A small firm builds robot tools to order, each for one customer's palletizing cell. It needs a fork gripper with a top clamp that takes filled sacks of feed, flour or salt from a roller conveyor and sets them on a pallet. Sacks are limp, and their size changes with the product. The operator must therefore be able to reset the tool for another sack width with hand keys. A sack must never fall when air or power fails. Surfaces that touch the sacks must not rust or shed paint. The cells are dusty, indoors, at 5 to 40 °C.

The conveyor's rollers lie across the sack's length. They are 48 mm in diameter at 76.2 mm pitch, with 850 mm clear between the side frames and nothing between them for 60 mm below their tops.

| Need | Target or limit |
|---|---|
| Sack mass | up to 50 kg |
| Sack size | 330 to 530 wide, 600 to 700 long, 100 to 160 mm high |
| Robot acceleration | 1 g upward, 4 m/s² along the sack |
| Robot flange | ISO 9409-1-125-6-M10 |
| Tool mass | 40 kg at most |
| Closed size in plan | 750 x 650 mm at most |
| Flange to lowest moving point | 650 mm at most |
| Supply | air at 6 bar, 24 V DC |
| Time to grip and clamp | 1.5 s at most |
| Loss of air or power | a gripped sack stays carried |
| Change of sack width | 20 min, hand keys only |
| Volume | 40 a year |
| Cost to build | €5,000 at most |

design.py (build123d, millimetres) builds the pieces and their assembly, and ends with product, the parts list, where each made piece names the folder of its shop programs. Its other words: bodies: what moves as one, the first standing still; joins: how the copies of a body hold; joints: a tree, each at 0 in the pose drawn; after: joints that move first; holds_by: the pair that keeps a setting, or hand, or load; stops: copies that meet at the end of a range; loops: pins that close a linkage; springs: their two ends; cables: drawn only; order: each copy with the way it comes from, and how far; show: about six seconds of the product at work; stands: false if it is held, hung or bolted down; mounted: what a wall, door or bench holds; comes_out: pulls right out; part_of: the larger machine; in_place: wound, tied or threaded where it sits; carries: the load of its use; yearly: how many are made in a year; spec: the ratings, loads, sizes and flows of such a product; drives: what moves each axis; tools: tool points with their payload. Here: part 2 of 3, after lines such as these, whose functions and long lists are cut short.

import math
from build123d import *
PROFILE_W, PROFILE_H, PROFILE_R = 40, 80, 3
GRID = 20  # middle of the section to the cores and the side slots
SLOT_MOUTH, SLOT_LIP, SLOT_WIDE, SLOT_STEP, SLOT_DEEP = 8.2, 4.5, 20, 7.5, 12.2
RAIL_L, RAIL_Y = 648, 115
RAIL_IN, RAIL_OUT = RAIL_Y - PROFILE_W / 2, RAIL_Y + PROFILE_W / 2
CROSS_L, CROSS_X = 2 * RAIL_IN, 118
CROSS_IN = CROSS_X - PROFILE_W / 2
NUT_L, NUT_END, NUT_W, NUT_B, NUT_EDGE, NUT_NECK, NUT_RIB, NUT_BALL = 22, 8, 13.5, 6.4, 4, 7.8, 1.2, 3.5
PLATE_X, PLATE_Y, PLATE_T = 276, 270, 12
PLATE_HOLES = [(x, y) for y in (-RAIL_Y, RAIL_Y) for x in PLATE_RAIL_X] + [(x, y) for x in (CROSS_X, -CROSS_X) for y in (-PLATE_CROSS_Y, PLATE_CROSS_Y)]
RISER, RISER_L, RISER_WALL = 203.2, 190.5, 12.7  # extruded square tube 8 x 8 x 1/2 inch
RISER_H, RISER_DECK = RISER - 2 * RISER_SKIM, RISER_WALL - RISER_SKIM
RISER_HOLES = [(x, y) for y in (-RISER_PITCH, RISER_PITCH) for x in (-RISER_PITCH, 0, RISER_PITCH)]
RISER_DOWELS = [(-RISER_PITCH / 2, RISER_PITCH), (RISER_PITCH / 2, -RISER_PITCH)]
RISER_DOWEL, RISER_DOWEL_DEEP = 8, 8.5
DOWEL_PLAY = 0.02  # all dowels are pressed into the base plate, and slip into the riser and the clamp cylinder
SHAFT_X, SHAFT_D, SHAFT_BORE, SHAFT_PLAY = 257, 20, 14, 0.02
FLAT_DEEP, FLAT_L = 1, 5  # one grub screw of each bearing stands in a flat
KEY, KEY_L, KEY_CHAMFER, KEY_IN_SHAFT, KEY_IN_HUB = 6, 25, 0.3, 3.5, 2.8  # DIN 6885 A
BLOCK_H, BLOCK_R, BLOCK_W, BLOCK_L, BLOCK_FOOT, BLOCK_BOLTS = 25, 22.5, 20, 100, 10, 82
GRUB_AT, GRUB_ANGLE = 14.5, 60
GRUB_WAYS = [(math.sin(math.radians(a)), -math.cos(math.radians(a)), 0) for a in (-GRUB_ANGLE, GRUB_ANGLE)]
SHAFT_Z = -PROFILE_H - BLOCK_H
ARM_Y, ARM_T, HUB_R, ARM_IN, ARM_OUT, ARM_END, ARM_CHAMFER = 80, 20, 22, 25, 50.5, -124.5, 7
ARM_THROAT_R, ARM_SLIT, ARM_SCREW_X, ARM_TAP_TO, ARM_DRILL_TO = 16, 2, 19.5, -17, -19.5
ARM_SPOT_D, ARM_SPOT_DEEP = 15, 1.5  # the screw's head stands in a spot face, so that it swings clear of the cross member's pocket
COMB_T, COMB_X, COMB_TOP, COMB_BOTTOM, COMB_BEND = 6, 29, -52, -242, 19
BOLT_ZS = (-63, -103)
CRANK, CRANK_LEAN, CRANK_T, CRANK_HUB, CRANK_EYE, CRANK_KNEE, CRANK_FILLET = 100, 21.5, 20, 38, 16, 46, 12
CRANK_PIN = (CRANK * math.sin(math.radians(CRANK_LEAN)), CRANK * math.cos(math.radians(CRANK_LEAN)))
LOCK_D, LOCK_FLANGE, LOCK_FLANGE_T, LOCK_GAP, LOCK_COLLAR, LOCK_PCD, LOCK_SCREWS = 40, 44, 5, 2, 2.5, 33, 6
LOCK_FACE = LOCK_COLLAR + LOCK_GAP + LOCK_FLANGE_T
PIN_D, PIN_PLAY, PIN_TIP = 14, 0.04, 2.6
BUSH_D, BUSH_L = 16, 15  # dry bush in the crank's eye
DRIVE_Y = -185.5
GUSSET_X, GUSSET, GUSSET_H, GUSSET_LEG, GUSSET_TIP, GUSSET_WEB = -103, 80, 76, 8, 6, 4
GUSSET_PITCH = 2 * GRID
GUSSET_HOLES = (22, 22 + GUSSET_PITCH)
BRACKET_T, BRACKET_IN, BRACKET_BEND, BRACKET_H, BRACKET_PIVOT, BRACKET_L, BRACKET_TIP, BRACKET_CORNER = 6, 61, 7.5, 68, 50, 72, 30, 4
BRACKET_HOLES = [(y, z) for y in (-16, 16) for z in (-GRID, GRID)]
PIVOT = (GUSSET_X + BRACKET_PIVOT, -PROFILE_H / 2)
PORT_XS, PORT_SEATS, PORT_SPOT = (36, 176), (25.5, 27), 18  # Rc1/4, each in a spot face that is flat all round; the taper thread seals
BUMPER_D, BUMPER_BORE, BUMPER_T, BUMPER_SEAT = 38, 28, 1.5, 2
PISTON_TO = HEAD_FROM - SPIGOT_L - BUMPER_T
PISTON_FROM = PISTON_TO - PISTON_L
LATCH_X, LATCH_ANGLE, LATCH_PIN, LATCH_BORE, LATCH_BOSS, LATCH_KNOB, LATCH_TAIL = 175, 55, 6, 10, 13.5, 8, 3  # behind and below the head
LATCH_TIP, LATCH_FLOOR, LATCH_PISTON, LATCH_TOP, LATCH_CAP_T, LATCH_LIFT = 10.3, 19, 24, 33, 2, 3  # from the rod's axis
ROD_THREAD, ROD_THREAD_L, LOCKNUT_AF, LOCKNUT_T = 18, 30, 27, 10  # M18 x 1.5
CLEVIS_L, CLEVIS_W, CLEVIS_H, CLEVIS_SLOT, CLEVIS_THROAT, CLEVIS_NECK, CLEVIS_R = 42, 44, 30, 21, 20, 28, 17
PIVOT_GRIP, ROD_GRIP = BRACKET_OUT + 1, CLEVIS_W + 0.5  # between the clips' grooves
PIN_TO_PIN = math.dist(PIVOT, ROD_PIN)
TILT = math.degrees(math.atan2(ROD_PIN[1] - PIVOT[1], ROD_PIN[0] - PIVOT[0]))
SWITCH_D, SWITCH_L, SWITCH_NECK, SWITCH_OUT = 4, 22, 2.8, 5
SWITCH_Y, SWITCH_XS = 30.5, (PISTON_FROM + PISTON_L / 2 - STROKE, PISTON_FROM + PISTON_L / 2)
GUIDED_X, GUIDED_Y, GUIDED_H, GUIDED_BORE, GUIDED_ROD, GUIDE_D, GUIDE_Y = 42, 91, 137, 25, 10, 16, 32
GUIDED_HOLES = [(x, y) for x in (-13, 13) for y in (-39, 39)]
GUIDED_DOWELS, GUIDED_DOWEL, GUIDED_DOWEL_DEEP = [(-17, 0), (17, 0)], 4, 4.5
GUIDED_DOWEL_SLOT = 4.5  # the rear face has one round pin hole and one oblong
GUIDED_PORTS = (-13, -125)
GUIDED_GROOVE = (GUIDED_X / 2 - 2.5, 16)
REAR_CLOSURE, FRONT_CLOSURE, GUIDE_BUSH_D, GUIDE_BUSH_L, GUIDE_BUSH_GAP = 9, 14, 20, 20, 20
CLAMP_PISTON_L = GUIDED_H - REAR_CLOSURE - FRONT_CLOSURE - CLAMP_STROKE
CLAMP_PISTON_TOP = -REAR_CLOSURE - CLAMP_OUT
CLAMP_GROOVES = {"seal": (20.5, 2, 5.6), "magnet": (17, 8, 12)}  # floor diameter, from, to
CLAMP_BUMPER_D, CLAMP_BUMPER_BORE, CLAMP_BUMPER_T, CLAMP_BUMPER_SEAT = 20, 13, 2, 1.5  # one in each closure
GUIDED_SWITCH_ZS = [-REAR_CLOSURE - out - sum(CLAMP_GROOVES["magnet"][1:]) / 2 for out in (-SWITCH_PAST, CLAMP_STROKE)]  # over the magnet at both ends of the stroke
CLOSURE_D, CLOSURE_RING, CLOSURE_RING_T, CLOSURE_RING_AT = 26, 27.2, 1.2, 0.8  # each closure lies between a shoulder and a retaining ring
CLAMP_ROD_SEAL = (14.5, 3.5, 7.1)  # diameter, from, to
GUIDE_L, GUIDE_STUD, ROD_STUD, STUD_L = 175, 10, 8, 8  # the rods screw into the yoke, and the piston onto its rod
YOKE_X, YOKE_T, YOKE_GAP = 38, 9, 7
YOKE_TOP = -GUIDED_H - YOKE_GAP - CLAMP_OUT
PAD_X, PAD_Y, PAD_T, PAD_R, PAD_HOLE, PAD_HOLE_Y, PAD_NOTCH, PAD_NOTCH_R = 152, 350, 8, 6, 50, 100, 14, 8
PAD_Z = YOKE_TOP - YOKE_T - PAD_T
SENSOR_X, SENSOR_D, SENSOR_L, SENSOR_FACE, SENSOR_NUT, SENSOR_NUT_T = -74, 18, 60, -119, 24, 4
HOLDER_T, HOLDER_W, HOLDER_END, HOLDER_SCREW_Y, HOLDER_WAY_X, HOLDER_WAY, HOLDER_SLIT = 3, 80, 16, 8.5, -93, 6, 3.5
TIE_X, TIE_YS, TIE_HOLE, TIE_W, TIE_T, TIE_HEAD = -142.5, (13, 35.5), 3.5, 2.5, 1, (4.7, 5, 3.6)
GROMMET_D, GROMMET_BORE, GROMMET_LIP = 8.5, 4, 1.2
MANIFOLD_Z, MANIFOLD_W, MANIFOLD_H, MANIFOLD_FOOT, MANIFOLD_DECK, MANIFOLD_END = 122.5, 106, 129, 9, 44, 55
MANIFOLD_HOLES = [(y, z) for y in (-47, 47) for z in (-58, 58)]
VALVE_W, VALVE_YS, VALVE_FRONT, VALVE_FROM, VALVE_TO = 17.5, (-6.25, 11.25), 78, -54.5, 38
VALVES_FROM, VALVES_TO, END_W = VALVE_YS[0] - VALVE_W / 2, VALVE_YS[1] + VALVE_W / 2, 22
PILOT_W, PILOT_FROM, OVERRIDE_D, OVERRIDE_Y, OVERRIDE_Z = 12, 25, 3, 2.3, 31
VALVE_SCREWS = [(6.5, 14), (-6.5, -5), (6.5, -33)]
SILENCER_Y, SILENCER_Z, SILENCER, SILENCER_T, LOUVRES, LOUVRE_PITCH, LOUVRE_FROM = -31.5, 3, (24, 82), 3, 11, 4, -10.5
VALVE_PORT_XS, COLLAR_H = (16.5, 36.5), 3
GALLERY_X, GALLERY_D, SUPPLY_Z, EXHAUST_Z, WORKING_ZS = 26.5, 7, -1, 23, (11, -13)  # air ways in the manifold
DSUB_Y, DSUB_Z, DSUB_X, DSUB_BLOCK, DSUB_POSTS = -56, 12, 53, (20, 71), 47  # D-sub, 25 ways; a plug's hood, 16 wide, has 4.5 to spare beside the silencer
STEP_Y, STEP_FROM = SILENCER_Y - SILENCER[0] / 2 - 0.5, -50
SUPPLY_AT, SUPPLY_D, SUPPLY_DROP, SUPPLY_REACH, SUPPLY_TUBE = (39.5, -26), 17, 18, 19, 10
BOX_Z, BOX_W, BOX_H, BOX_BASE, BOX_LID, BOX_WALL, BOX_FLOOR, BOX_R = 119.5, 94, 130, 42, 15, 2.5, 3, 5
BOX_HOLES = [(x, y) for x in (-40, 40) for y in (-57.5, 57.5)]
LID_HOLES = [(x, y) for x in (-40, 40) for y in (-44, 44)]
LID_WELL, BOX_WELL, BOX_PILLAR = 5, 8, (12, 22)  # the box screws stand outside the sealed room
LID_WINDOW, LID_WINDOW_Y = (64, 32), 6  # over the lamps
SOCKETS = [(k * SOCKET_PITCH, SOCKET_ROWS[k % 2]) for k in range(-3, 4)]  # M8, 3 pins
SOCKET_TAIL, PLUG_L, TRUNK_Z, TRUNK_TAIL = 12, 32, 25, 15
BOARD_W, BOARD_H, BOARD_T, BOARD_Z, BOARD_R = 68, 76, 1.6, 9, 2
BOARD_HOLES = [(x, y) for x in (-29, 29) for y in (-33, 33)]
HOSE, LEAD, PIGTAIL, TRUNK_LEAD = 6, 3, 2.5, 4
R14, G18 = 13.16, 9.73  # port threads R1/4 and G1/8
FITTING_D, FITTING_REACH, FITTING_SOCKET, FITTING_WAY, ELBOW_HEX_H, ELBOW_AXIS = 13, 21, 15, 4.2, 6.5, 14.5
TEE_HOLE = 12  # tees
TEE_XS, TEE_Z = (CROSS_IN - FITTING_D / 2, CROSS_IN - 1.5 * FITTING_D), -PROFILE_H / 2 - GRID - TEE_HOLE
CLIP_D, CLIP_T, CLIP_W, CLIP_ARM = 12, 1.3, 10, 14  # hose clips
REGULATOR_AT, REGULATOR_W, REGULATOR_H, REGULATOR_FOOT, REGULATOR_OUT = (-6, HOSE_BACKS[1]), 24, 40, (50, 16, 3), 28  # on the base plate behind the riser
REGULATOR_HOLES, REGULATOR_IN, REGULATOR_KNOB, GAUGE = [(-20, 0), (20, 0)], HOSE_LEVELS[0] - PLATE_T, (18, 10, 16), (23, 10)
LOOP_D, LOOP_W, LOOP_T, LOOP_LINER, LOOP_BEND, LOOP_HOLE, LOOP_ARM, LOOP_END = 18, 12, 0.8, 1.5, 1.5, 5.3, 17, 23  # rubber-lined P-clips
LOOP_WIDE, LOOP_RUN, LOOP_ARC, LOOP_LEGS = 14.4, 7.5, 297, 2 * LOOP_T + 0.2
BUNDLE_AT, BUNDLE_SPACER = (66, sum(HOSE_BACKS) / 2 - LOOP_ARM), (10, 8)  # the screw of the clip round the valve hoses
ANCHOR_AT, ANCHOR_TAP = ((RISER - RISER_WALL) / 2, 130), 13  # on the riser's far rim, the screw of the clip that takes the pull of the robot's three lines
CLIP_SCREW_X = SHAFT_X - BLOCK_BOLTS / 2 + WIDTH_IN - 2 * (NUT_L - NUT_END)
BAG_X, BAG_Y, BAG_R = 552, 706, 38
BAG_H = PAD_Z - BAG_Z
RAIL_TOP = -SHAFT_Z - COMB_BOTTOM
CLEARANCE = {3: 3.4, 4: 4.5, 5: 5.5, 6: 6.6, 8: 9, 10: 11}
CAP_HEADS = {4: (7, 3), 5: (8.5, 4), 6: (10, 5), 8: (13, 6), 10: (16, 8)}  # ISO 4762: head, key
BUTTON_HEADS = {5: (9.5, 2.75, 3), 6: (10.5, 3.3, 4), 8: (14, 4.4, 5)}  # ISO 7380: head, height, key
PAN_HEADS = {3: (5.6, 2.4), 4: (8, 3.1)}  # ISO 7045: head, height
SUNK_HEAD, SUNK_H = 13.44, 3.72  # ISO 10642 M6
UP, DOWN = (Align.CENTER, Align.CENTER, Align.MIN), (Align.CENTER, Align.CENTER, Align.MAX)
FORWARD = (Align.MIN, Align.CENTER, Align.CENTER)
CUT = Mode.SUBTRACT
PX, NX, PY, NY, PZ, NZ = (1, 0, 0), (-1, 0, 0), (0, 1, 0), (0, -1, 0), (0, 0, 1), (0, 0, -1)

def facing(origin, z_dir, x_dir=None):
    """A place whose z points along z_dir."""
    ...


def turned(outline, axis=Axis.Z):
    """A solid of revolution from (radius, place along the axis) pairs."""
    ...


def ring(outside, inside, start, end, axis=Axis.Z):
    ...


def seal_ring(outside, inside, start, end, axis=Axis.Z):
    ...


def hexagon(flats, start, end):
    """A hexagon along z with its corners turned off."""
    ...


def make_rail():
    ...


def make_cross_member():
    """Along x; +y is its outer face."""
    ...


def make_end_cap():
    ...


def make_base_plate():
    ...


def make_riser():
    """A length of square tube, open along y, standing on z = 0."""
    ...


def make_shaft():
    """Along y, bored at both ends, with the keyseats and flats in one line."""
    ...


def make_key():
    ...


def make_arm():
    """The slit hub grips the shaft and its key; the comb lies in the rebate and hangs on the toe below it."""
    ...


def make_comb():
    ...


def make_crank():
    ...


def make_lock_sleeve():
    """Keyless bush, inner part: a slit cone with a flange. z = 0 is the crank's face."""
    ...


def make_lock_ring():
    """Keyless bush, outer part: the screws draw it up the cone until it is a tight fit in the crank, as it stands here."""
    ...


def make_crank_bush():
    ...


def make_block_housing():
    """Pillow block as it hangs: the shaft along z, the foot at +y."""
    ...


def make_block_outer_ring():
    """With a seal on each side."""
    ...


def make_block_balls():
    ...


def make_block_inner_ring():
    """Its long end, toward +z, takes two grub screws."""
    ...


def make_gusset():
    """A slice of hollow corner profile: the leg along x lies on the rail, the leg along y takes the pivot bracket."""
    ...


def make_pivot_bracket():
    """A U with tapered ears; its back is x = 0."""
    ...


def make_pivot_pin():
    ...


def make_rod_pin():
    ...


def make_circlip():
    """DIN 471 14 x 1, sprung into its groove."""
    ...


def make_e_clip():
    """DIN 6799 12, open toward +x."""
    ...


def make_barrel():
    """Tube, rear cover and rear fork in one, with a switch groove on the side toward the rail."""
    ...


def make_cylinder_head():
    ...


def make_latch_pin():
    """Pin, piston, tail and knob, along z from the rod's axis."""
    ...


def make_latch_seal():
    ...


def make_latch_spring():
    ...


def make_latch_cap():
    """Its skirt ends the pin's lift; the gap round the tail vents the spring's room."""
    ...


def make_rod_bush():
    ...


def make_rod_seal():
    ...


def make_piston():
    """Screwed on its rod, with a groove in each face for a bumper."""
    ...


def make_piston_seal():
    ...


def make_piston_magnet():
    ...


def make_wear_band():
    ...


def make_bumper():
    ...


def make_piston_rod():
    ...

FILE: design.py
def plain_nut(flats, height, thread):
    blank = hexagon(flats, 0, height)
    with BuildPart() as nut:
        add(blank)
        Hole(thread / 2)
    return nut.part


def make_rod_locknut():
    return plain_nut(LOCKNUT_AF, LOCKNUT_T, ROD_THREAD)


def make_clevis():
    """Its pin is the origin, its neck points to -x."""
    blank = turned([(ROD_THREAD / 2, -CLEVIS_L), (CLEVIS_NECK / 2, -CLEVIS_L), (CLEVIS_NECK / 2, 9 - CLEVIS_L), (26, 19 - CLEVIS_L), (26, CLEVIS_R), (0, CLEVIS_R), (0, -CLEVIS_THROAT), (ROD_THREAD / 2, -CLEVIS_THROAT)], Axis.X)
    with BuildPart() as clevis:
        with BuildSketch(Plane.XZ):
            Circle(CLEVIS_R)
            Rectangle(CLEVIS_L, 2 * CLEVIS_R, align=(Align.MAX, Align.CENTER))
            Rectangle(4 * CLEVIS_L, CLEVIS_H, mode=Mode.INTERSECT)
            Circle(PIN_D / 2, mode=CUT)
        extrude(amount=CLEVIS_W / 2, both=True)
        add(blank, mode=Mode.INTERSECT)
        with Locations((-CLEVIS_THROAT, 0, 0)):
            Box(2 * CLEVIS_L, CLEVIS_SLOT, 2 * CLEVIS_H, align=FORWARD, mode=CUT)
    return clevis.part


def make_cylinder_switch():
    """Lies in a round groove along x; its lead leaves along +z."""
    with BuildPart() as switch:
        Cylinder(SWITCH_D / 2, SWITCH_L, rotation=(0, 90, 0))
        Box(SWITCH_L - 2, SWITCH_NECK, SWITCH_D / 2 + 0.4, align=UP)
        Box(6, SWITCH_NECK, SWITCH_OUT, align=UP)
    return switch.part


# ---------------------------------------------------------------- clamp


def make_guided_body():
    with BuildPart() as body:
        with BuildSketch() as section:
            Rectangle(GUIDED_X, GUIDED_Y)
            with Locations((0, GUIDED_Y / 2), (0, -GUIDED_Y / 2)):
                Rectangle(15, 4, mode=CUT)
            with GridLocations(GUIDED_X, 55, 2, 2):
                Rectangle(8, 13, mode=CUT)
            fillet(section.vertices(), 0.9)
            for side in (1, -1):  # switch grooves
                with Locations(*((side * GUIDED_GROOVE[0], y) for y in (-GUIDED_GROOVE[1], GUIDED_GROOVE[1]))):
                    Circle(SWITCH_D / 2 + 0.02, mode=CUT)
                    with Locations((side * SWITCH_OUT / 2, 0)):
                        Rectangle(SWITCH_OUT, SWITCH_NECK + 0.2, mode=CUT)
            Circle(GUIDED_BORE / 2, mode=CUT)
            with Locations((0, GUIDE_Y), (0, -GUIDE_Y)):
                Circle(GUIDE_BUSH_D / 2, mode=CUT)
        extrude(amount=-GUIDED_H)
        for end, length in ((facing((0, 0, 0), NZ), REAR_CLOSURE), (facing((0, 0, -GUIDED_H), PZ), FRONT_CLOSURE)):
            with Locations(end):
                Cylinder(CLOSURE_D / 2, length - CLAMP_BUMPER_T, align=UP, mode=CUT)
                with Locations((0, 0, CLOSURE_RING_AT)):
                    Cylinder(CLOSURE_RING / 2, CLOSURE_RING_T, align=UP, mode=CUT)
        with Locations(*GUIDED_HOLES):
            Cylinder(6 / 2, 16, align=DOWN, mode=CUT)
        with BuildSketch():
            with Locations(GUIDED_DOWELS[0]):
                Circle((GUIDED_DOWEL + DOWEL_PLAY) / 2)
            with Locations(GUIDED_DOWELS[1]):
                SlotOverall(GUIDED_DOWEL_SLOT, GUIDED_DOWEL + DOWEL_PLAY)
        extrude(amount=-GUIDED_DOWEL_DEEP, mode=CUT)
        for z, closure in zip(GUIDED_PORTS, (1 - REAR_CLOSURE, FRONT_CLOSURE - GUIDED_H - 1)):
            with Locations(facing((GUIDED_X / 2, 0, z), PX)):
                Cylinder(G18 / 2, 7, align=DOWN, mode=CUT)
            with Locations(facing((GUIDED_X / 2 - 6, 0, closure - math.copysign(1.5, closure + GUIDED_H / 2)), PX)):
                Cylinder(1.5, 6, align=DOWN, mode=CUT)
    return body.part


def closure_face(face, floor):
    """A closure's inner face from its rim inward, with the groove for its bumper."""
    return [(CLOSURE_D / 2, face), (CLAMP_BUMPER_D / 2, face), (CLAMP_BUMPER_D / 2, floor), (CLAMP_BUMPER_BORE / 2, floor), (CLAMP_BUMPER_BORE / 2, face)]


def make_rear_closure():
    top, face = -CLOSURE_RING_AT - CLOSURE_RING_T, CLAMP_BUMPER_T - REAR_CLOSURE
    return turned([(0, top), (CLOSURE_D / 2, top), *closure_face(face, face + CLAMP_BUMPER_SEAT), (0, face)])


def make_front_closure():
    bore, low, face = GUIDED_ROD / 2 + 0.04, CLOSURE_RING_AT + CLOSURE_RING_T - GUIDED_H, FRONT_CLOSURE - CLAMP_BUMPER_T - GUIDED_H
    seal, start, end = CLAMP_ROD_SEAL
    groove = [(bore, end - GUIDED_H), (seal / 2, end - GUIDED_H), (seal / 2, start - GUIDED_H), (bore, start - GUIDED_H)]
    return turned([(bore, low), (CLOSURE_D / 2, low), *closure_face(face, face - CLAMP_BUMPER_SEAT), (bore, face), *groove])


def make_clamp_bumper():
    return ring(CLAMP_BUMPER_D + 0.04, CLAMP_BUMPER_BORE, 0, CLAMP_BUMPER_T + CLAMP_BUMPER_SEAT)


def make_closure_ring():
    with BuildPart() as clip:
        with BuildSketch():
            Circle(CLOSURE_RING / 2)
            with Locations((0, -0.5)):
                Circle(CLOSURE_RING / 2 - 2.3, mode=CUT)
            Rectangle(4, CLOSURE_RING, align=(Align.CENTER, Align.MAX), mode=CUT)
        extrude(amount=CLOSURE_RING_T)
    return clip.part


def make_clamp_rod_seal():
    seal, start, end = CLAMP_ROD_SEAL
    return seal_ring(seal, GUIDED_ROD, start - GUIDED_H, end - GUIDED_H)


def make_guide_bush():
    return ring(GUIDE_BUSH_D + 0.04, GUIDE_D + 0.06, 0, GUIDE_BUSH_L)


def make_clamp_piston():
    """Of aluminium, so that the magnet's field reaches the switches."""
    top, land = CLAMP_PISTON_TOP, GUIDED_BORE / 2 - 0.1
    outline = [(ROD_STUD / 2, top), (land, top)]
    for floor, start, end in CLAMP_GROOVES.values():
        outline += [(land, top - start), (floor / 2, top - start), (floor / 2, top - end), (land, top - end)]
    return turned(outline + [(land, top - CLAMP_PISTON_L), (ROD_STUD / 2, top - CLAMP_PISTON_L)])


def make_clamp_rod():
    top, shoulder, end = CLAMP_PISTON_TOP, CLAMP_PISTON_TOP - CLAMP_PISTON_L, YOKE_TOP - STUD_L
    return turned([(0, top), (ROD_STUD / 2, top), (ROD_STUD / 2, shoulder), (GUIDED_ROD / 2, shoulder), (GUIDED_ROD / 2, YOKE_TOP), (ROD_STUD / 2, YOKE_TOP), (ROD_STUD / 2, end), (0, end)])


def clamp_ring(kind, outside, shape=ring):
    floor, start, end = CLAMP_GROOVES[kind]
    return shape(outside, floor, CLAMP_PISTON_TOP - end, CLAMP_PISTON_TOP - start)


def make_clamp_seal():
    return clamp_ring("seal", GUIDED_BORE, seal_ring)


def make_clamp_magnet():
    return clamp_ring("magnet", GUIDED_BORE - 1)


def make_guide_rod():
    return turned([(0, -STUD_L), (GUIDE_STUD / 2, -STUD_L), (GUIDE_STUD / 2, 0), (GUIDE_D / 2, 0), (GUIDE_D / 2, GUIDE_L - 1), (GUIDE_D / 2 - 1, GUIDE_L), (0, GUIDE_L)])


def make_yoke():
    """The guided cylinder's end plate; z = 0 is its top."""
    with BuildPart() as yoke:
        with BuildSketch():
            RectangleRounded(YOKE_X, GUIDED_Y, 1)
        extrude(amount=-YOKE_T)
        Hole(ROD_STUD / 2)
        with Locations((0, GUIDE_Y), (0, -GUIDE_Y)):
            Hole(GUIDE_STUD / 2)
        with Locations(*GUIDED_HOLES):
            Hole(6 / 2)
    return yoke.part


def pad_outline():
    with BuildSketch() as outline:
        RectangleRounded(PAD_X, PAD_Y, PAD_R)
        with Locations((PAD_X / 2, 0), (-PAD_X / 2, 0)):
            Circle(PAD_NOTCH, mode=CUT)  # the bag sensor looks through here
        fillet(outline.vertices().filter_by(lambda v: abs(abs(v.Y) - PAD_NOTCH) < 0.01), PAD_NOTCH_R)
        with Locations((0, PAD_HOLE_Y), (0, -PAD_HOLE_Y)):
            Circle(PAD_HOLE / 2, mode=CUT)
    return outline.sketch


def make_clamp_plate():
    outline = pad_outline()
    with BuildPart() as plate:
        extrude(outline, PAD_T)
        with Locations(*(facing((x, y, 0), NZ) for x, y in GUIDED_HOLES)):
            CounterSinkHole(CLEARANCE[6] / 2, SUNK_HEAD / 2, counter_sink_angle=90)
    return plate.part


def holder_outline():
    start, end = TIE_X - 5, SENSOR_X + HOLDER_END
    with BuildSketch() as outline:
        with Locations(((start + end) / 2, 0)):
            RectangleRounded(end - start, HOLDER_W, 3)
        with Locations((SENSOR_X, 0)):
            Circle(SENSOR_D / 2 + 0.25, mode=CUT)
        with Locations((HOLDER_WAY_X, 0)):
            Circle(HOLDER_WAY / 2, mode=CUT)
            Rectangle(HOLDER_SLIT, HOLDER_W, align=(Align.CENTER, Align.MIN), mode=CUT)  # the lead comes in sideways, as its plug can't pass the hole
        with Locations(*((TIE_X, way * y) for way in (1, -1) for y in TIE_YS)):
            Circle(TIE_HOLE / 2, mode=CUT)
        with Locations((-CROSS_X, HOLDER_SCREW_Y), (-CROSS_X, -HOLDER_SCREW_Y)):
            Circle(CLEARANCE[6] / 2, mode=CUT)
    return outline.sketch


def make_sensor_holder():
    outline = holder_outline()
    with BuildPart() as holder:
        extrude(outline, HOLDER_T)
    return holder.part


def make_grommet():
    lip, neck, bore, top = GROMMET_D / 2, HOLDER_WAY / 2, GROMMET_BORE / 2, HOLDER_T + GROMMET_LIP
    return turned([(bore, -GROMMET_LIP), (lip - 0.8, -GROMMET_LIP), (lip, 0), (neck, 0), (neck, HOLDER_T), (lip, HOLDER_T), (lip - 0.8, top), (bore, top)])


def make_lead_tie():
    """Closed round the holder and three leads; z = 0 is the holder's top."""
    span, deep = TIE_YS[1] - TIE_YS[0], HOLDER_T + LEAD + 0.2
    with BuildPart() as tie:
        with BuildSketch(Plane.YZ):
            with Locations((0, -deep / 2)):
                RectangleRounded(span + TIE_T, deep + 2 * TIE_T, TIE_T + 0.4)
                RectangleRounded(span - TIE_T, deep, 0.4, mode=CUT)
        extrude(amount=TIE_W / 2, both=True)
        Box(*TIE_HEAD, align=UP)
    return tie.part


def make_bag_sensor():
    r = SENSOR_D / 2
    return turned([(0, 0.5), (r - 2, 0.5), (r - 2, 0), (r - 0.5, 0), (r, 0.5), (r, SENSOR_L - 6), (4, SENSOR_L - 5), (3, SENSOR_L), (0, SENSOR_L)])


def make_sensor_nut():
    return plain_nut(SENSOR_NUT, SENSOR_NUT_T, SENSOR_D)


# ---------------------------------------------------------------- valves and air lines


def make_manifold():
    """Foot, two stations, an end block on each side of them, one with a silencer, and the connector housing."""
    low = -MANIFOLD_H / 2
    near, far = VALVES_FROM - END_W / 2, VALVES_TO + END_W / 2
    with BuildPart() as manifold:
        Box(MANIFOLD_FOOT, MANIFOLD_W, MANIFOLD_H, align=FORWARD)
        fillet(manifold.edges().filter_by(Axis.X), 2)
        with Locations((0, (VALVES_FROM + VALVES_TO) / 2, 0)):
            Box(MANIFOLD_DECK, 2 * VALVE_W, MANIFOLD_H, align=FORWARD)
        with Locations((0, near, 0), (0, far, 0)):
            Box(MANIFOLD_END, END_W, MANIFOLD_H, align=FORWARD)
        with Locations((0, STEP_Y, STEP_FROM)):  # the step beside the end block and the connector housing share one face
            Box(DSUB_X, END_W, DSUB_Z + DSUB_BLOCK[1] / 2 - STEP_FROM, align=Align.MIN)
        with Locations((MANIFOLD_FOOT, STEP_Y, DSUB_Z)):
            Box(DSUB_X - MANIFOLD_FOOT, *DSUB_BLOCK, align=(Align.MIN, Align.MAX, Align.CENTER))
        with Locations((MANIFOLD_FOOT, STEP_Y, DSUB_Z + 5)):  # its back plate
            Box(3, DSUB_BLOCK[0] + 0.5, 65, align=(Align.MAX, Align.MAX, Align.CENTER))
        with Locations((DSUB_X, SILENCER_Y, SILENCER_Z)):  # silencer cover with its louvres
            Box(SILENCER_T, *SILENCER, align=FORWARD)
        with Locations(*((DSUB_X + SILENCER_T, SILENCER_Y, LOUVRE_FROM + LOUVRE_PITCH * k) for k in range(LOUVRES))):
            Box(2, 17, 1.8, mode=CUT)
        with Locations((0, far + END_W / 2 + 4, -3)):  # end cover
            Box(MANIFOLD_END + 1, 12, 99, align=FORWARD)
        with Locations(*((PILOT_FROM, y, MANIFOLD_H / 2) for y in VALVE_YS)):  # seats of the pilot valves
            Box(MANIFOLD_END, PILOT_W, MANIFOLD_H / 2 - VALVE_TO, align=(Align.MIN, Align.CENTER, Align.MAX), mode=CUT)
        with Locations(*((x, y, low) for x in VALVE_PORT_XS for y in VALVE_YS)):  # push-in working ports
            Cylinder(FITTING_D / 2, COLLAR_H, align=DOWN)
            Cylinder(HOSE / 2 + 0.1, 2 * (FITTING_SOCKET - COLLAR_H), mode=CUT)
        with Locations((SUPPLY_AT[0] - 22, SUPPLY_AT[1], low)):  # exhaust port, plugged
            Cylinder(SUPPLY_D / 2 + 0.5, COLLAR_H, align=DOWN)
        with Locations((*SUPPLY_AT, low)):
            Cylinder(SUPPLY_TUBE / 2, FITTING_SOCKET, align=UP, mode=CUT)
        ways = [(GALLERY_D, (*SUPPLY_AT, low), (*SUPPLY_AT, SUPPLY_Z + GALLERY_D / 2)), (GALLERY_D - 1, (*SUPPLY_AT, SUPPLY_Z), (GALLERY_X, SUPPLY_AT[1], SUPPLY_Z)),
                (GALLERY_D - 1, (DSUB_X + SILENCER_T - 0.5, SUPPLY_AT[1], EXHAUST_Z), (GALLERY_X, SUPPLY_AT[1], EXHAUST_Z))]
        for z in (SUPPLY_Z, EXHAUST_Z):  # galleries under both stations
            ways += [(GALLERY_D, (GALLERY_X, VALVES_FROM - END_W + 6, z), (GALLERY_X, VALVES_TO, z)), *((FITTING_WAY, (GALLERY_X, y, z), (MANIFOLD_DECK, y, z)) for y in VALVE_YS)]
        for x, z in zip(VALVE_PORT_XS, WORKING_ZS):  # from each valve down to its working ports
            ways += [way for y in VALVE_YS for way in ((FITTING_WAY + 0.8, (x, y, low), (x, y, z + 3)), (FITTING_WAY, (x, y, z), (MANIFOLD_DECK, y, z)))]
        for d, start, end in ways:
            with Locations(facing(start, tuple((Vector(end) - Vector(start)).normalized()))):
                Cylinder(d / 2, math.dist(start, end), align=UP, mode=CUT)
        with Locations(*(facing((0, y, z), PX) for y, z in MANIFOLD_HOLES)):
            Cylinder(CLEARANCE[4] / 2, MANIFOLD_FOOT, align=UP, mode=CUT)
    return manifold.part


def valve(overrides):
    with BuildPart() as body:
        with Locations((MANIFOLD_DECK, 0, (VALVE_FROM + VALVE_TO) / 2)):
            Box(VALVE_FRONT - MANIFOLD_DECK, VALVE_W - 0.2, VALVE_TO - VALVE_FROM, align=FORWARD)
        chamfer(body.edges().filter_by(Axis.Z).group_by(Axis.X)[-1], 0.6)
        with BuildSketch(Plane.YZ.offset(MANIFOLD_DECK)):
            for pair in zip(WORKING_ZS, (EXHAUST_Z, SUPPLY_Z)):
                with Locations((0, sum(pair) / 2)):
                    SlotCenterToCenter(abs(pair[0] - pair[1]), GALLERY_D - 1, rotation=90)
        extrude(amount=GALLERY_D, mode=CUT)
        with Locations(*(facing((VALVE_FRONT, y, OVERRIDE_Z), PX) for y in overrides)):
            Cylinder(OVERRIDE_D / 2, 4, align=DOWN, mode=CUT)
        with Locations(*(facing((VALVE_FRONT, y, z), PX) for y, z in VALVE_SCREWS)):  # sunk screws
            Cylinder(1.8, 1, align=DOWN, mode=CUT)
    return body.part


def make_clamp_valve():
    return valve([OVERRIDE_Y])


def make_comb_valve():
    return valve([-OVERRIDE_Y, OVERRIDE_Y])


def make_pilot_valve():
    with BuildPart() as pilot:
        with Locations((PILOT_FROM, 0, VALVE_TO)):
            Box(VALVE_FRONT - PILOT_FROM, PILOT_W, MANIFOLD_H / 2 - VALVE_TO, align=(Align.MIN, Align.CENTER, Align.MIN))
        chamfer(pilot.faces().sort_by(Axis.X)[-1].edges(), 0.4)
    return pilot.part


def make_override():
    with BuildPart() as button:
        Cylinder(OVERRIDE_D / 2, 4, align=DOWN)
        Box(0.5, OVERRIDE_D, 1, mode=CUT)
    return button.part


def make_dsub():
    """25 ways in two rows, long side along y."""
    with BuildPart() as socket:
        with BuildSketch() as shell:
            Polygon((-4, -19.3), (4, -18), (4, 18), (-4, 19.3), align=None)
            fillet(shell.vertices(), 2)
        extrude(amount=6)
        with Locations(*((-1.42 if k % 2 == 0 else 1.42, (k - 12) * 1.385, 6) for k in range(25))):
            Box(1.3, 1.3, 4, align=DOWN, mode=CUT)
    return socket.part


def make_jack_post():
    return plain_nut(5, 6, 2.8)


def make_supply_elbow():
    """Plugs into the manifold; the robot's 10 mm air tube comes from +x."""
    with BuildPart() as elbow:
        Cylinder(SUPPLY_TUBE / 2, FITTING_SOCKET, align=UP)
        Cylinder(SUPPLY_D / 2 + 0.7, 7, align=DOWN)
        Cylinder(SUPPLY_D / 2 - 0.5, SUPPLY_DROP, align=DOWN)
        with Locations(facing((0, 0, -SUPPLY_DROP), PX)):
            Sphere(SUPPLY_D / 2 + 0.2)
            Cylinder(SUPPLY_D / 2, SUPPLY_REACH - 1.5, align=UP)
            Cylinder(SUPPLY_D / 2 - 1.5, SUPPLY_REACH, align=UP)
            with Locations((0, 0, SUPPLY_REACH)):
                Cylinder(SUPPLY_TUBE / 2 + 0.1, FITTING_SOCKET, align=DOWN, mode=CUT)
                Cylinder(3.5, SUPPLY_REACH + 4, align=DOWN, mode=CUT)
        with Locations((0, 0, -SUPPLY_DROP)):
            Cylinder(3, 3 * SUPPLY_DROP, align=UP, mode=CUT)
    return elbow.part


def elbow_stud(thread, length, flats):
    nut = hexagon(flats, 0, ELBOW_HEX_H)
    with BuildPart() as stud:
        Cylinder(thread / 2, length, align=DOWN)
        chamfer(stud.edges().group_by(Axis.Z)[0], 0.7)
        add(nut)
        Cylinder(FITTING_WAY / 2 + 1.02, ELBOW_HEX_H + 3, align=UP)
        Hole(FITTING_WAY / 2)
    return stud.part


def make_swing_stud():
    return elbow_stud(R14, 7, 15)


def make_clamp_stud():
    return elbow_stud(G18, 5.5, 13)


def make_elbow():
    """Swivels on its stud; the hose comes from +x."""
    with BuildPart() as elbow:
        with Locations((0, 0, ELBOW_HEX_H)):
            Cylinder(FITTING_D / 2 - 0.5, ELBOW_AXIS - ELBOW_HEX_H, align=UP)
            Cylinder(FITTING_D / 2 + 0.3, 1.5, align=UP)
        with Locations(facing((0, 0, ELBOW_AXIS), PX)):
            Sphere(FITTING_D / 2 - 0.2)
            Cylinder(FITTING_D / 2 - 1, FITTING_REACH, align=UP)
            with Locations((0, 0, 4)):
                Cylinder(FITTING_D / 2, FITTING_REACH - 6, align=UP)
            with Locations((0, 0, FITTING_REACH)):
                Cylinder(HOSE / 2 + 0.1, FITTING_SOCKET, align=DOWN, mode=CUT)
                Cylinder(FITTING_WAY / 2 + 0.2, FITTING_REACH + 3, align=DOWN, mode=CUT)
        with Locations((0, 0, ELBOW_HEX_H)):
            Cylinder(FITTING_WAY / 2 + 1, 3, align=UP, mode=CUT)
            Cylinder(FITTING_WAY / 2, ELBOW_AXIS - ELBOW_HEX_H, align=UP, mode=CUT)
    return elbow.part


def make_clamp_tee():
    """Swivels on its stud; the run lies along x."""
    with BuildPart() as tee:
        with Locations((0, 0, ELBOW_HEX_H)):
            Cylinder(FITTING_D / 2 - 0.5, ELBOW_AXIS - ELBOW_HEX_H, align=UP)
            Cylinder(FITTING_D / 2 + 0.3, 1.5, align=UP)
        with Locations((0, 0, ELBOW_AXIS)):
            Cylinder(FITTING_D / 2 - 0.2, 2 * FITTING_REACH, rotation=(0, 90, 0))
        with Locations(*(facing((way * FITTING_REACH, 0, ELBOW_AXIS), (way, 0, 0)) for way in (1, -1))):
            Cylinder(HOSE / 2 + 0.1, FITTING_SOCKET, align=DOWN, mode=CUT)
        with Locations((0, 0, ELBOW_AXIS)):
            Cylinder(FITTING_WAY / 2 + 0.2, 2 * FITTING_REACH, rotation=(0, 90, 0), mode=CUT)
        with Locations((0, 0, ELBOW_HEX_H)):
            Cylinder(FITTING_WAY / 2 + 1, 3, align=UP, mode=CUT)
            Cylinder(FITTING_WAY / 2, ELBOW_AXIS - ELBOW_HEX_H, align=UP, mode=CUT)
    return tee.part


def make_check_valve():
    """The air comes from +x and the pilot's from -x; the hand vent, toward +y, lies under the hose way."""
    body = make_clamp_tee()
    with BuildPart() as check:
        add(body)
        with Locations((0, 0, ELBOW_AXIS + 3.5)):
            Cylinder(5, 5, align=UP)
        with Locations(facing((4, 5, ELBOW_AXIS), PY)):
            Cylinder(2, 3.5, align=UP)
    return check.part


def make_tee():
    """The run lies along y, the stem points up, and two eyes take screws along x."""
    ways = [facing((0, 0, 0), way) for way in (PY, NY, PZ)]
    eyes = [facing((0, y, TEE_HOLE), PX) for y in (-TEE_HOLE, TEE_HOLE)]
    with BuildPart() as tee:
        Cylinder(FITTING_D / 2 - 0.2, 2 * FITTING_REACH, rotation=(90, 0, 0))
        Cylinder(FITTING_D / 2 - 0.4, FITTING_REACH, align=UP)
        Box(4, 2 * TEE_HOLE, TEE_HOLE, align=UP)
        with Locations(*eyes):
            Cylinder(4.5, FITTING_D)
            Cylinder(CLEARANCE[4] / 2, FITTING_D, mode=CUT)
        with Locations(*ways):
            with Locations((0, 0, FITTING_REACH)):
                Cylinder(HOSE / 2 + 0.1, FITTING_SOCKET, align=DOWN, mode=CUT)
        Cylinder(FITTING_WAY / 2 + 0.2, 2 * FITTING_REACH, rotation=(90, 0, 0), mode=CUT)
        Cylinder(FITTING_WAY / 2, FITTING_REACH, align=UP, mode=CUT)
    return tee.part


def make_hose_clip():
    """A P-clip under z = 0: the screw at the origin, the loop toward -x."""
    with BuildPart() as clip:
        with BuildSketch(Plane.XZ):
            with Locations((-CLIP_ARM, -CLIP_T - CLIP_D / 2)):
                Circle(CLIP_D / 2 + CLIP_T)
            with Locations((-CLIP_ARM, 0)):
                Rectangle(CLIP_ARM + 6, 2 * CLIP_T, align=(Align.MIN, Align.MAX))
            with Locations((-CLIP_ARM, -CLIP_T - CLIP_D / 2)):
                Circle(CLIP_D / 2, mode=CUT)
        extrude(amount=CLIP_W / 2, both=True)
        Hole(CLEARANCE[5] / 2)
    return clip.part


def make_regulator():
    """Stands on z = 0; the air comes in at +x and leaves at -y, and the gauge looks to +y."""
    knob, bonnet, grip = REGULATOR_KNOB
    ports = [facing((REGULATOR_W / 2, 0, REGULATOR_IN), PX), facing((0, -REGULATOR_W / 2, REGULATOR_OUT), NY)]
    with BuildPart() as regulator:
        with BuildSketch():
            RectangleRounded(REGULATOR_W, REGULATOR_W, 2)
        extrude(amount=REGULATOR_H)
        with BuildSketch():
            RectangleRounded(*REGULATOR_FOOT[:2], 3)
            with Locations(*REGULATOR_HOLES):
                Circle(CLEARANCE[4] / 2, mode=CUT)
        extrude(amount=REGULATOR_FOOT[2])
        with Locations((0, 0, REGULATOR_H)):  # bonnet
            Cylinder(knob / 2 + 1, bonnet, align=UP)
        with BuildSketch(Plane.XY.offset(REGULATOR_H + bonnet)):  # fluted knob
            Circle(knob / 2)
            with PolarLocations(knob / 2 + 0.6, 12):
                Circle(1.3, mode=CUT)
        extrude(amount=grip)
        with Locations(facing((0, REGULATOR_W / 2, REGULATOR_OUT), PY)):  # gauge, with its glass sunk in the rim
            Cylinder(GAUGE[0] / 2, GAUGE[1], align=UP)
            with Locations((0, 0, GAUGE[1])):
                Cylinder(GAUGE[0] / 2 - 1.2, 1, align=DOWN, mode=CUT)
        with Locations(*ports):
            Cylinder(FITTING_D / 2, COLLAR_H, align=UP)
            Cylinder(HOSE / 2 + 0.1, 2 * (FITTING_SOCKET - COLLAR_H), mode=CUT)
        with Locations((0, 0, (REGULATOR_IN + REGULATOR_OUT) / 2)):
            Cylinder(FITTING_WAY / 2, REGULATOR_OUT - REGULATOR_IN + FITTING_WAY, mode=CUT)
    return regulator.part


def make_loop_band():
    """A P-clip on z = 0: the lines run along y, and the screw is at +x."""
    r, bend = LOOP_D / 2 + LOOP_LINER + LOOP_T / 2, LOOP_BEND + LOOP_T / 2
    middle, upper = r + LOOP_T / 2, LOOP_LEGS - LOOP_T / 2
    fall = math.degrees(math.asin((middle - upper - bend) / (r + bend)))
    foot = (r + bend) * math.cos(math.radians(fall))
    with BuildPart() as band:
        with BuildLine(Plane.XZ) as path:
            Line((LOOP_END, LOOP_T / 2), (0, LOOP_T / 2))
            CenterArc((0, middle), r, -90, -270 - fall)
            CenterArc((foot, upper + bend), bend, 180 - fall, 90 + fall)
            Line((foot, upper), (LOOP_END, upper))
        with BuildSketch(Plane((LOOP_END, 0, LOOP_T / 2), x_dir=PY, z_dir=NX)):
            Rectangle(LOOP_W, LOOP_T)
        sweep(path=path.line)
        with Locations((LOOP_ARM, 0)):
            Cylinder(LOOP_HOLE / 2, 4 * LOOP_LEGS, mode=CUT)
        fillet(band.edges().filter_by(Axis.Z).group_by(Axis.X)[-1], 0.4 * LOOP_W)
    return band.part


def make_loop_liner():
    """A rubber channel that grips the band's edges."""
    with BuildPart() as liner:
        with BuildSketch(Plane.YZ) as channel:
            with Locations((0, LOOP_LINER / 2)):
                Rectangle(LOOP_WIDE, 2 * LOOP_T + LOOP_LINER)
            with Locations((0, LOOP_T / 2)):
                Rectangle(LOOP_W + 0.1, LOOP_T + 0.1, mode=CUT)
            with Locations((0, -0.5)):
                Rectangle(LOOP_W - 4, 1.2, mode=CUT)
        extrude(amount=LOOP_RUN)
        revolve(channel.sketch, axis=Axis((0, 0, LOOP_D / 2 + LOOP_LINER + LOOP_T), PY), revolution_arc=LOOP_ARC)
        split(bisect_by=Plane.XY)
    return liner.part

def make_loop_spacer():
    return ring(BUNDLE_SPACER[0], LOOP_HOLE, 0, BUNDLE_SPACER[1])


# ---------------------------------------------------------------- junction


def make_box_base():
    with BuildPart() as base:
        with BuildSketch():
            RectangleRounded(BOX_W, BOX_H, BOX_R)
        extrude(amount=BOX_BASE)
        with BuildSketch(Plane.XY.offset(BOX_FLOOR)):
            RectangleRounded(BOX_W - 2 * BOX_WALL, BOX_H - 2 * BOX_WALL, BOX_R - BOX_WALL)
            with Locations(*LID_HOLES):
                Circle(5, mode=CUT)
            with Locations(*BOX_HOLES):
                Rectangle(*BOX_PILLAR, mode=CUT)
                Circle(BOX_WELL / 2)
        extrude(amount=BOX_BASE, mode=CUT)
        with Locations(*BOARD_HOLES):
            Cylinder(3.5, BOARD_Z, align=UP)
        with Locations(*((x, y, BOARD_Z) for x, y in BOARD_HOLES)):
            Cylinder(3 / 2, 7.5, align=DOWN, mode=CUT)
        with Locations(*((x, y, BOX_BASE) for x, y in LID_HOLES)):
            Cylinder(4 / 2, 13, align=DOWN, mode=CUT)
        with Locations(*BOX_HOLES):
            Hole(CLEARANCE[4] / 2)
        with Locations(*(facing((x, -BOX_H / 2, z), NY) for x, z in SOCKETS)):
            Cylinder(10.2 / 2, BOX_WALL, align=DOWN, mode=CUT)
        with Locations(facing((0, BOX_H / 2, TRUNK_Z), PY)):
            Cylinder(16.2 / 2, BOX_WALL, align=DOWN, mode=CUT)
    return base.part


def make_lid_window():
    """Bonded into a rebate of the lid."""
    with BuildPart() as window:
        for rim, deep in ((0, BOX_WALL), (2, BOX_WALL / 2)):
            with BuildSketch(Plane.XY.offset(BOX_LID)):
                with Locations((0, LID_WINDOW_Y)):
                    RectangleRounded(LID_WINDOW[0] + 2 * rim, LID_WINDOW[1] + 2 * rim, 2 + rim)
            extrude(amount=-deep)
    return window.part


def make_box_lid():
    window = make_lid_window()
    with BuildPart() as lid:
        with BuildSketch():
            RectangleRounded(BOX_W, BOX_H, BOX_R)
        extrude(amount=BOX_LID)
        fillet(lid.edges().group_by(Axis.Z)[-1], 2)
        with BuildSketch():
            RectangleRounded(BOX_W - 2 * BOX_WALL, BOX_H - 2 * BOX_WALL, BOX_R - BOX_WALL)
            with Locations(*LID_HOLES):
                Circle(5.5, mode=CUT)
            with Locations(*BOX_HOLES):
                Rectangle(*BOX_PILLAR, mode=CUT)
                Circle(BOX_WELL / 2)
        extrude(amount=BOX_LID - BOX_WALL, mode=CUT)
        with Locations(*((x, y, BOX_LID) for x, y in LID_HOLES)):
            CounterBoreHole(CLEARANCE[4] / 2, 4.3, LID_WELL)
        add(window, mode=CUT)
    return lid.part


def make_junction_board():
    with BuildPart() as board:
        with BuildSketch():
            RectangleRounded(BOARD_W, BOARD_H, BOARD_R)
            with Locations(*BOARD_HOLES):
                Circle(3.2 / 2, mode=CUT)
        extrude(amount=BOARD_T)
    return board.part


def panel_socket(mate, thread, flange, face, tail, deep, core):
    """A round socket, fitted from the front, with its keyed insert."""
    blank = turned([(0, -tail), (thread / 2, -tail), (thread / 2, 0), (flange / 2, 0), (flange / 2, face - 0.4), (flange / 2 - 0.4, face), (mate / 2, face), (mate / 2, face - deep),
                    (core / 2, face - deep), (core / 2, face - 0.5), (0, face - 0.5)])
    with BuildPart() as socket:
        add(blank)
        with Locations((0, core / 2, face)):
            Box(0.9, 0.9, deep, align=DOWN, mode=CUT)
    return socket.part


def make_sensor_socket():
    return panel_socket(8, 10, 13, 3, SOCKET_TAIL, 7, 5.4)


def make_sensor_socket_nut():
    return plain_nut(12, 2.5, 10)


def make_trunk_socket():
    return panel_socket(12, 16, 20, 4, TRUNK_TAIL, 9, 8.4)


def make_trunk_socket_nut():
    return plain_nut(19, 3, 16)


def make_sensor_plug():
    """M8, moulded on its lead; z = 0 is the socket's seat."""
    return turned([(2.8, -3), (4, -3), (4, 3), (5, 3), (5, 11), (4.5, 11), (4.5, PLUG_L - 8), (2.8, PLUG_L), (0, PLUG_L), (0, 3), (2.8, 3)])


# ---------------------------------------------------------------- the bag and standard parts


def make_bag():
    with BuildPart() as bag:
        Box(BAG_X, BAG_Y, BAG_H, align=UP)
        fillet(bag.edges().filter_by(Axis.Z, reverse=True), BAG_R)
    return bag.part


def shank(d, length):
    tip = min(0.12 * d, 0.6)
    return [(0, -length), (d / 2 - tip, -length), (d / 2, tip - length)]


def with_socket(blank, key, top, deep):
    with BuildPart() as screw:
        add(blank)
        with BuildSketch(Plane.XY.offset(top)):
            RegularPolygon(key / 2, 6, major_radius=False)
        extrude(amount=-deep, mode=CUT)
    return screw.part


def make_cap_screw(d, length):
    head, key = CAP_HEADS[d]
    return with_socket(turned(shank(d, length) + [(d / 2, 0), (head / 2, 0), (head / 2, 0.9 * d), (0.445 * head, d), (0, d)]), key, d, 0.55 * d)


def domed(d, length, head, height, rim, crown):
    with BuildPart() as screw:
        with BuildSketch(Plane.XZ):
            with BuildLine():
                Polyline((crown, height), (0, height), *shank(d, length), (d / 2, 0), (head / 2, 0), (head / 2, rim))
                RadiusArc((head / 2, rim), (crown, height), -0.55 * head)
            make_face()
        revolve(axis=Axis.Z)
    return screw.part


def make_button_screw(d, length):
    head, height, key = BUTTON_HEADS[d]
    return with_socket(domed(d, length, head, height, 0.15 * height, 0.6 * key), key, height, 0.6 * height)


def make_pan_screw(d, length):
    head, height = PAN_HEADS[d]
    blank = domed(d, length, head, height, 0.45 * height, 0.3 * head)
    with BuildPart() as screw:
        add(blank)
        with Locations((0, 0, height)):
            Box(0.5 * head, 0.2 * d, 0.55 * height, align=DOWN, mode=CUT)
            Box(0.2 * d, 0.5 * head, 0.55 * height, align=DOWN, mode=CUT)
    return screw.part


def make_sunk_screw(length):
    return with_socket(turned(shank(6, length) + [(3, -SUNK_H), (SUNK_HEAD / 2, 0), (0, 0)]), 4, 0, 2.6)


def make_set_screw(d, length):
    return with_socket(turned(shank(d, length) + [(d / 2, 0), (0, 0)]), d / 2, 0, 0.39 * length)


def make_comb_nut():
    """M8 with a nylon insert."""
    body, collar = plain_nut(13, 6.8, 8), turned([(4, 6.8), (6.1, 6.8), (6.1, 8.3), (5.2, 9.2), (4, 9.2)])
    with BuildPart() as nut:
        add(body)
        add(collar)
    return nut.part


def make_dowel(d, length):
    return turned([(0, 0), (0.4 * d, 0), (d / 2, 0.1 * d), (d / 2, length - 0.1 * d), (0.4 * d, length), (0, length)])


def make_slot_nut(thread, pitch=0):
    """For slot 8: its shoulders lie on z = 0, and its long end, with the sprung ball, points to +x. A double nut has a second hole at -pitch."""
    half = [(NUT_W / 2 - NUT_B + NUT_EDGE, -NUT_B), (NUT_W / 2, -NUT_EDGE), (NUT_W / 2, 0), (NUT_NECK / 2, 0), (NUT_NECK / 2, NUT_RIB)]
    with BuildPart() as nut:
        with BuildSketch(Plane.YZ.offset(-NUT_END - pitch)):
            Polygon(*half, *((-y, z) for y, z in reversed(half)), align=None)
        extrude(amount=NUT_L + pitch)
        with Locations((NUT_L - NUT_END - NUT_BALL / 2 - 0.6, 0, NUT_BALL / 2 + SLOT_LIP - SLOT_DEEP)):
            Sphere(NUT_BALL / 2)
        with Locations(*((x, 0) for x in {0, -pitch})):
            Hole(thread / 2)
    return nut.part


# ---------------------------------------------------------------- places

TOOL = Pos(0, 0, RAIL_TOP)
SIDES = [TOOL, TOOL * Rot(0, 0, 180)]
SHAFT = Pos(SHAFT_X, 0, SHAFT_Z)
ARMS = [SHAFT * Pos(0, y, 0) for y in (-ARM_Y, ARM_Y)]
BLOCKS = [SHAFT * facing((0, -RAIL_Y, 0), PY, NX), SHAFT * facing((0, RAIL_Y, 0), NY, PX)]
RINGS = [block * Rot(0, 0, way * (90 - GRUB_ANGLE)) for block, way in zip(BLOCKS, (1, -1))]
GRUBS = [inner * facing((0, 0, GRUB_AT), way, PZ) for inner in RINGS for way in GRUB_WAYS]
GRUB_SEATS = [(SHAFT_D - SHAFT_PLAY) / 2, SHAFT_D / 2 - FLAT_DEEP, SHAFT_D / 2 - FLAT_DEEP, (SHAFT_D - SHAFT_PLAY) / 2]
LOCK = SHAFT * facing((0, DRIVE_Y - CRANK_T / 2, 0), NY)
GUSSET_AT = Pos(GUSSET_X, -RAIL_OUT, PIVOT[1]) * Rot(0, 0, 180)
BRACKET_AT = Pos(GUSSET_X, DRIVE_Y, PIVOT[1])
CYLINDER = Pos(PIVOT[0], DRIVE_Y, PIVOT[1]) * Rot(0, -TILT, 0)
CLEVIS = CYLINDER * Pos(PIN_TO_PIN, 0, 0)
PINS = [(CYLINDER, PIVOT_GRIP), (CLEVIS, ROD_GRIP)]
LATCH = facing((LATCH_X, 0, 0), (0, math.cos(math.radians(LATCH_ANGLE)), -math.sin(math.radians(LATCH_ANGLE))))
SWING_PORTS = [CYLINDER * facing((x, 0, seat), PZ, PY) for x, seat in zip(PORT_XS, PORT_SEATS)]
SWING_SWITCHES = [CYLINDER * facing((x, SWITCH_Y, 0), PY) for x in SWITCH_XS]
CLAMP_PORTS = [facing((GUIDED_X / 2, 0, z), PX, PY) for z in GUIDED_PORTS]
CLAMP_SWITCHES = [facing((-GUIDED_GROOVE[0], y, z), NX, PZ) for y, z in zip((-GUIDED_GROOVE[1], GUIDED_GROOVE[1]), GUIDED_SWITCH_ZS)]
MANIFOLD = Pos(RISER / 2, 0, MANIFOLD_Z)
REGULATOR = Pos(*REGULATOR_AT, PLATE_T)
LOOP_SCREWS = [facing((*BUNDLE_AT, PLATE_T + BUNDLE_SPACER[1]), PZ, NY), facing((ANCHOR_AT[0], RISER_L / 2, PLATE_T + ANCHOR_AT[1]), PY)]
LOOPS = [place * Pos(-LOOP_ARM, 0, 0) for place in LOOP_SCREWS]
JUNCTION = facing((-RISER / 2, 0, BOX_Z), NX, NY)
SENSOR_SOCKETS = [JUNCTION * facing((x, -BOX_H / 2, z), NY) for x, z in SOCKETS]
TRUNK_SOCKET = JUNCTION * facing((0, BOX_H / 2, TRUNK_Z), PY)

# Screws in slot nuts: z = 0 is the profile's face, and x points to the nut's long end
PLATE_FIXINGS = [facing((x, y, 0), PZ, PX if abs(y) == RAIL_Y else (0, -y, 0)) for x, y in PLATE_HOLES]
BLOCK_FIXINGS = [facing((SHAFT_X + way * BLOCK_BOLTS / 2, y, -PROFILE_H), NZ, (way, 0, 0)) for y in (-RAIL_Y, RAIL_Y) for way in (-1, 1)]
GUSSET_FIXINGS = [facing((GUSSET_X - x, -RAIL_OUT, PIVOT[1] + z), NY, PX) for x in GUSSET_HOLES for z in (-GRID, GRID)]
CLIP_FIXINGS = [facing((CLIP_SCREW_X, y, -PROFILE_H), NZ, PX) for y in (-RAIL_Y, RAIL_Y)]
TEE_FIXINGS = [facing((CROSS_IN, y, TEE_Z + TEE_HOLE), NX, (0, y, 0)) for y in (-TEE_HOLE, TEE_HOLE)]
HOLDER_FIXINGS = [facing((-CROSS_X, y, -PROFILE_H), NZ, (0, y, 0)) for y in (-HOLDER_SCREW_Y, HOLDER_SCREW_Y)]
IN_SLOT = Pos(0, 0, -SLOT_LIP)


def both(piece, *places):
    """Copies at these places on side A, then on side B."""
    return [side * place * piece for side in SIDES for place in places]


def once(piece, *places):
    return [TOOL * place * piece for place in places]


def lifted(places, height):
    return [place * Pos(0, 0, height) for place in places]


if __name__ == "__main__":
    slot_nut, elbow, switch, override = make_slot_nut(8), make_elbow(), make_cylinder_switch(), make_override()
    guides = [Pos(0, y, 0) for y in (-GUIDE_Y, GUIDE_Y)]
    assembly = Compound(children=[
        *both(make_rail(), Pos(0, -RAIL_Y, -PROFILE_H / 2)),  # Rail
        *both(make_cross_member(), Pos(CROSS_X, 0, -PROFILE_H / 2) * Rot(0, 0, -90)),  # Cross member
        *both(make_button_screw(8, 40), *(facing((CROSS_X, way * (RAIL_IN + SLOT_LIP), z - PROFILE_H / 2), (0, way, 0)) for way in (-1, 1) for z in (-GRID, GRID))),  # Connector screw
        *both(make_end_cap(), *(facing((RAIL_L / 2, y, -PROFILE_H / 2), PX) for y in (-RAIL_Y, RAIL_Y))),  # End cap
        TOOL * make_base_plate(),  # Base plate-1
        *once(make_cap_screw(8, 22), *lifted(PLATE_FIXINGS, PLATE_T)),  # Plate screw
        *once(slot_nut, *(place * IN_SLOT for place in PLATE_FIXINGS)),  # Plate nut
        TOOL * Pos(0, 0, PLATE_T) * make_riser(),  # Riser-1
        *once(make_cap_screw(10, 25), *(Pos(x, y, PLATE_T + RISER_DECK) for x, y in RISER_HOLES)),  # Riser screw
        *once(make_dowel(RISER_DOWEL, 16), *(Pos(x, y, PLATE_T - 8) for x, y in RISER_DOWELS)),  # Riser dowel

        *both(make_block_housing(), *BLOCKS),  # Pillow block
        *both(make_block_outer_ring(), *BLOCKS),  # Outer ring
        *both(make_block_balls(), *BLOCKS),  # Ball set
        *both(make_block_inner_ring(), *RINGS),  # Inner ring
        *both(make_set_screw(4, 4), *(grub * Pos(0, 0, seat + 4) for grub, seat in zip(GRUBS, GRUB_SEATS))),  # Grub screw
        *both(make_cap_screw(8, 20), *lifted(BLOCK_FIXINGS, BLOCK_FOOT)),  # Block screw
        *both(slot_nut, *(place * IN_SLOT for place in BLOCK_FIXINGS)),  # Block nut
        *both(make_shaft(), SHAFT),  # Shaft
        *both(make_arm(), *ARMS),  # Arm
        *both(make_cap_screw(8, 35), *(arm * Pos(ARM_SCREW_X, 0, HUB_R - ARM_SPOT_DEEP) for arm in ARMS)),  # Arm screw
        *both(make_key(), *(arm * facing((KEY_IN_SHAFT - SHAFT_D / 2, 0, 0), NX) for arm in ARMS)),  # Key
        *both(make_comb(), SHAFT),  # Comb
        *both(make_button_screw(8, 40), *(arm * facing((COMB_X - COMB_T, 0, z), NX) for arm in ARMS for z in BOLT_ZS)),  # Comb bolt
        *both(make_comb_nut(), *(arm * facing((ARM_OUT, 0, z), PX) for arm in ARMS for z in BOLT_ZS)),  # Comb nut
        *both(make_crank(), SHAFT * Pos(0, DRIVE_Y, 0)),  # Crank
        *both(make_crank_bush(), SHAFT * facing((CRANK_PIN[0], DRIVE_Y - BUSH_L / 2, CRANK_PIN[1]), PY)),  # Crank bush
        *both(make_lock_sleeve(), LOCK),  # Lock sleeve
        *both(make_lock_ring(), LOCK),  # Lock ring
        *both(make_cap_screw(4, 16), *(LOCK * Rot(0, 0, 360 * k / LOCK_SCREWS) * Pos(LOCK_PCD / 2, 0, LOCK_FACE) for k in range(LOCK_SCREWS))),  # Lock screw

        *both(make_gusset(), GUSSET_AT),  # Gusset
        *both(make_cap_screw(8, 18), *lifted(GUSSET_FIXINGS, GUSSET_LEG)),  # Gusset screw
        *both(make_slot_nut(8, GUSSET_PITCH), *(place * IN_SLOT for place in GUSSET_FIXINGS[:2])),  # Gusset nut
        *both(make_pivot_bracket(), BRACKET_AT),  # Pivot bracket
        *both(make_button_screw(6, 14), *(BRACKET_AT * facing((BRACKET_T, y, z), PX) for y, z in BRACKET_HOLES)),  # Bracket screw
        *both(make_pivot_pin(), CYLINDER * facing((0, 0, 0), PY)),  # Pivot pin
        *both(make_rod_pin(), CLEVIS * facing((0, 0, 0), PY)),  # Rod pin
        *both(make_circlip(), *(place * facing((0, -grip / 2 - 0.05, 0), NY) for place, grip in PINS)),  # Circlip
        *both(make_e_clip(), *(place * facing((0, grip / 2 + 0.02, 0), PY, NZ) for place, grip in PINS)),  # E-clip
        *both(make_barrel(), CYLINDER),  # Barrel
        *both(make_cylinder_head(), CYLINDER),  # Cylinder head
        *both(make_rod_bush(), CYLINDER),  # Rod bush
        *both(make_rod_seal(), CYLINDER),  # Rod seal
        *both(make_latch_pin(), CYLINDER * LATCH),  # Latch pin
        *both(make_latch_seal(), CYLINDER * LATCH),  # Latch seal
        *both(make_latch_spring(), CYLINDER * LATCH * Pos(0, 0, LATCH_PISTON)),  # Latch spring
        *both(make_latch_cap(), CYLINDER * LATCH),  # Latch cap
        *both(make_piston_rod(), CYLINDER),  # Piston rod
        *both(make_piston(), CYLINDER),  # Piston
        *both(make_piston_seal(), CYLINDER),  # Piston seal
        *both(make_piston_magnet(), CYLINDER),  # Piston magnet
        *both(make_wear_band(), CYLINDER),  # Wear band
        *both(make_bumper(), CYLINDER * Pos(PISTON_FROM - BUMPER_T, 0, 0), CYLINDER * Pos(PISTON_TO - BUMPER_SEAT, 0, 0)),  # Bumper
        *both(make_rod_locknut(), CLEVIS * facing((-CLEVIS_L, 0, 0), NX, PZ)),  # Rod locknut
        *both(make_clevis(), CLEVIS),  # Clevis
        *both(make_swing_stud(), *SWING_PORTS),  # Swing stud
        *both(elbow, *SWING_PORTS),  # Swing elbow
        *both(switch, *SWING_SWITCHES),  # Cylinder switch

        TOOL * make_guided_body(),  # Guided body-1
        TOOL * make_rear_closure(),  # Rear closure-1
        TOOL * make_front_closure(),  # Front closure-1
        *once(make_closure_ring(), Pos(0, 0, -CLOSURE_RING_AT - CLOSURE_RING_T), Pos(0, 0, CLOSURE_RING_AT - GUIDED_H)),  # Closure ring
        *once(make_clamp_bumper(), Pos(0, 0, -REAR_CLOSURE), facing((0, 0, FRONT_CLOSURE - GUIDED_H), NZ)),  # Clamp bumper
        TOOL * make_clamp_rod_seal(),  # Clamp rod seal-1
        *once(make_guide_bush(), *lifted(guides, 1 - GUIDED_H), *lifted(guides, 1 - GUIDED_H + GUIDE_BUSH_L + GUIDE_BUSH_GAP)),  # Guide bush
        TOOL * make_clamp_rod(),  # Clamp rod-1
        TOOL * make_clamp_piston(),  # Clamp piston-1
        TOOL * make_clamp_seal(),  # Clamp seal-1
        TOOL * make_clamp_magnet(),  # Clamp magnet-1
        *once(make_guide_rod(), *lifted(guides, YOKE_TOP)),  # Guide rod
        TOOL * Pos(0, 0, YOKE_TOP) * make_yoke(),  # Yoke-1
        *once(make_cap_screw(6, 25), *(Pos(x, y, PLATE_T) for x, y in GUIDED_HOLES)),  # Cylinder screw
        *once(make_dowel(GUIDED_DOWEL, 14), *(Pos(x, y, -4) for x, y in GUIDED_DOWELS)),  # Cylinder dowel
        TOOL * Pos(0, 0, PAD_Z) * make_clamp_plate(),  # Clamp plate-1
        *once(make_sunk_screw(16), *(facing((x, y, PAD_Z), NZ) for x, y in GUIDED_HOLES)),  # Clamp screw
        TOOL * CLAMP_PORTS[0] * make_clamp_stud(),  # Check stud-1
        TOOL * CLAMP_PORTS[0] * make_check_valve(),  # Check valve-1
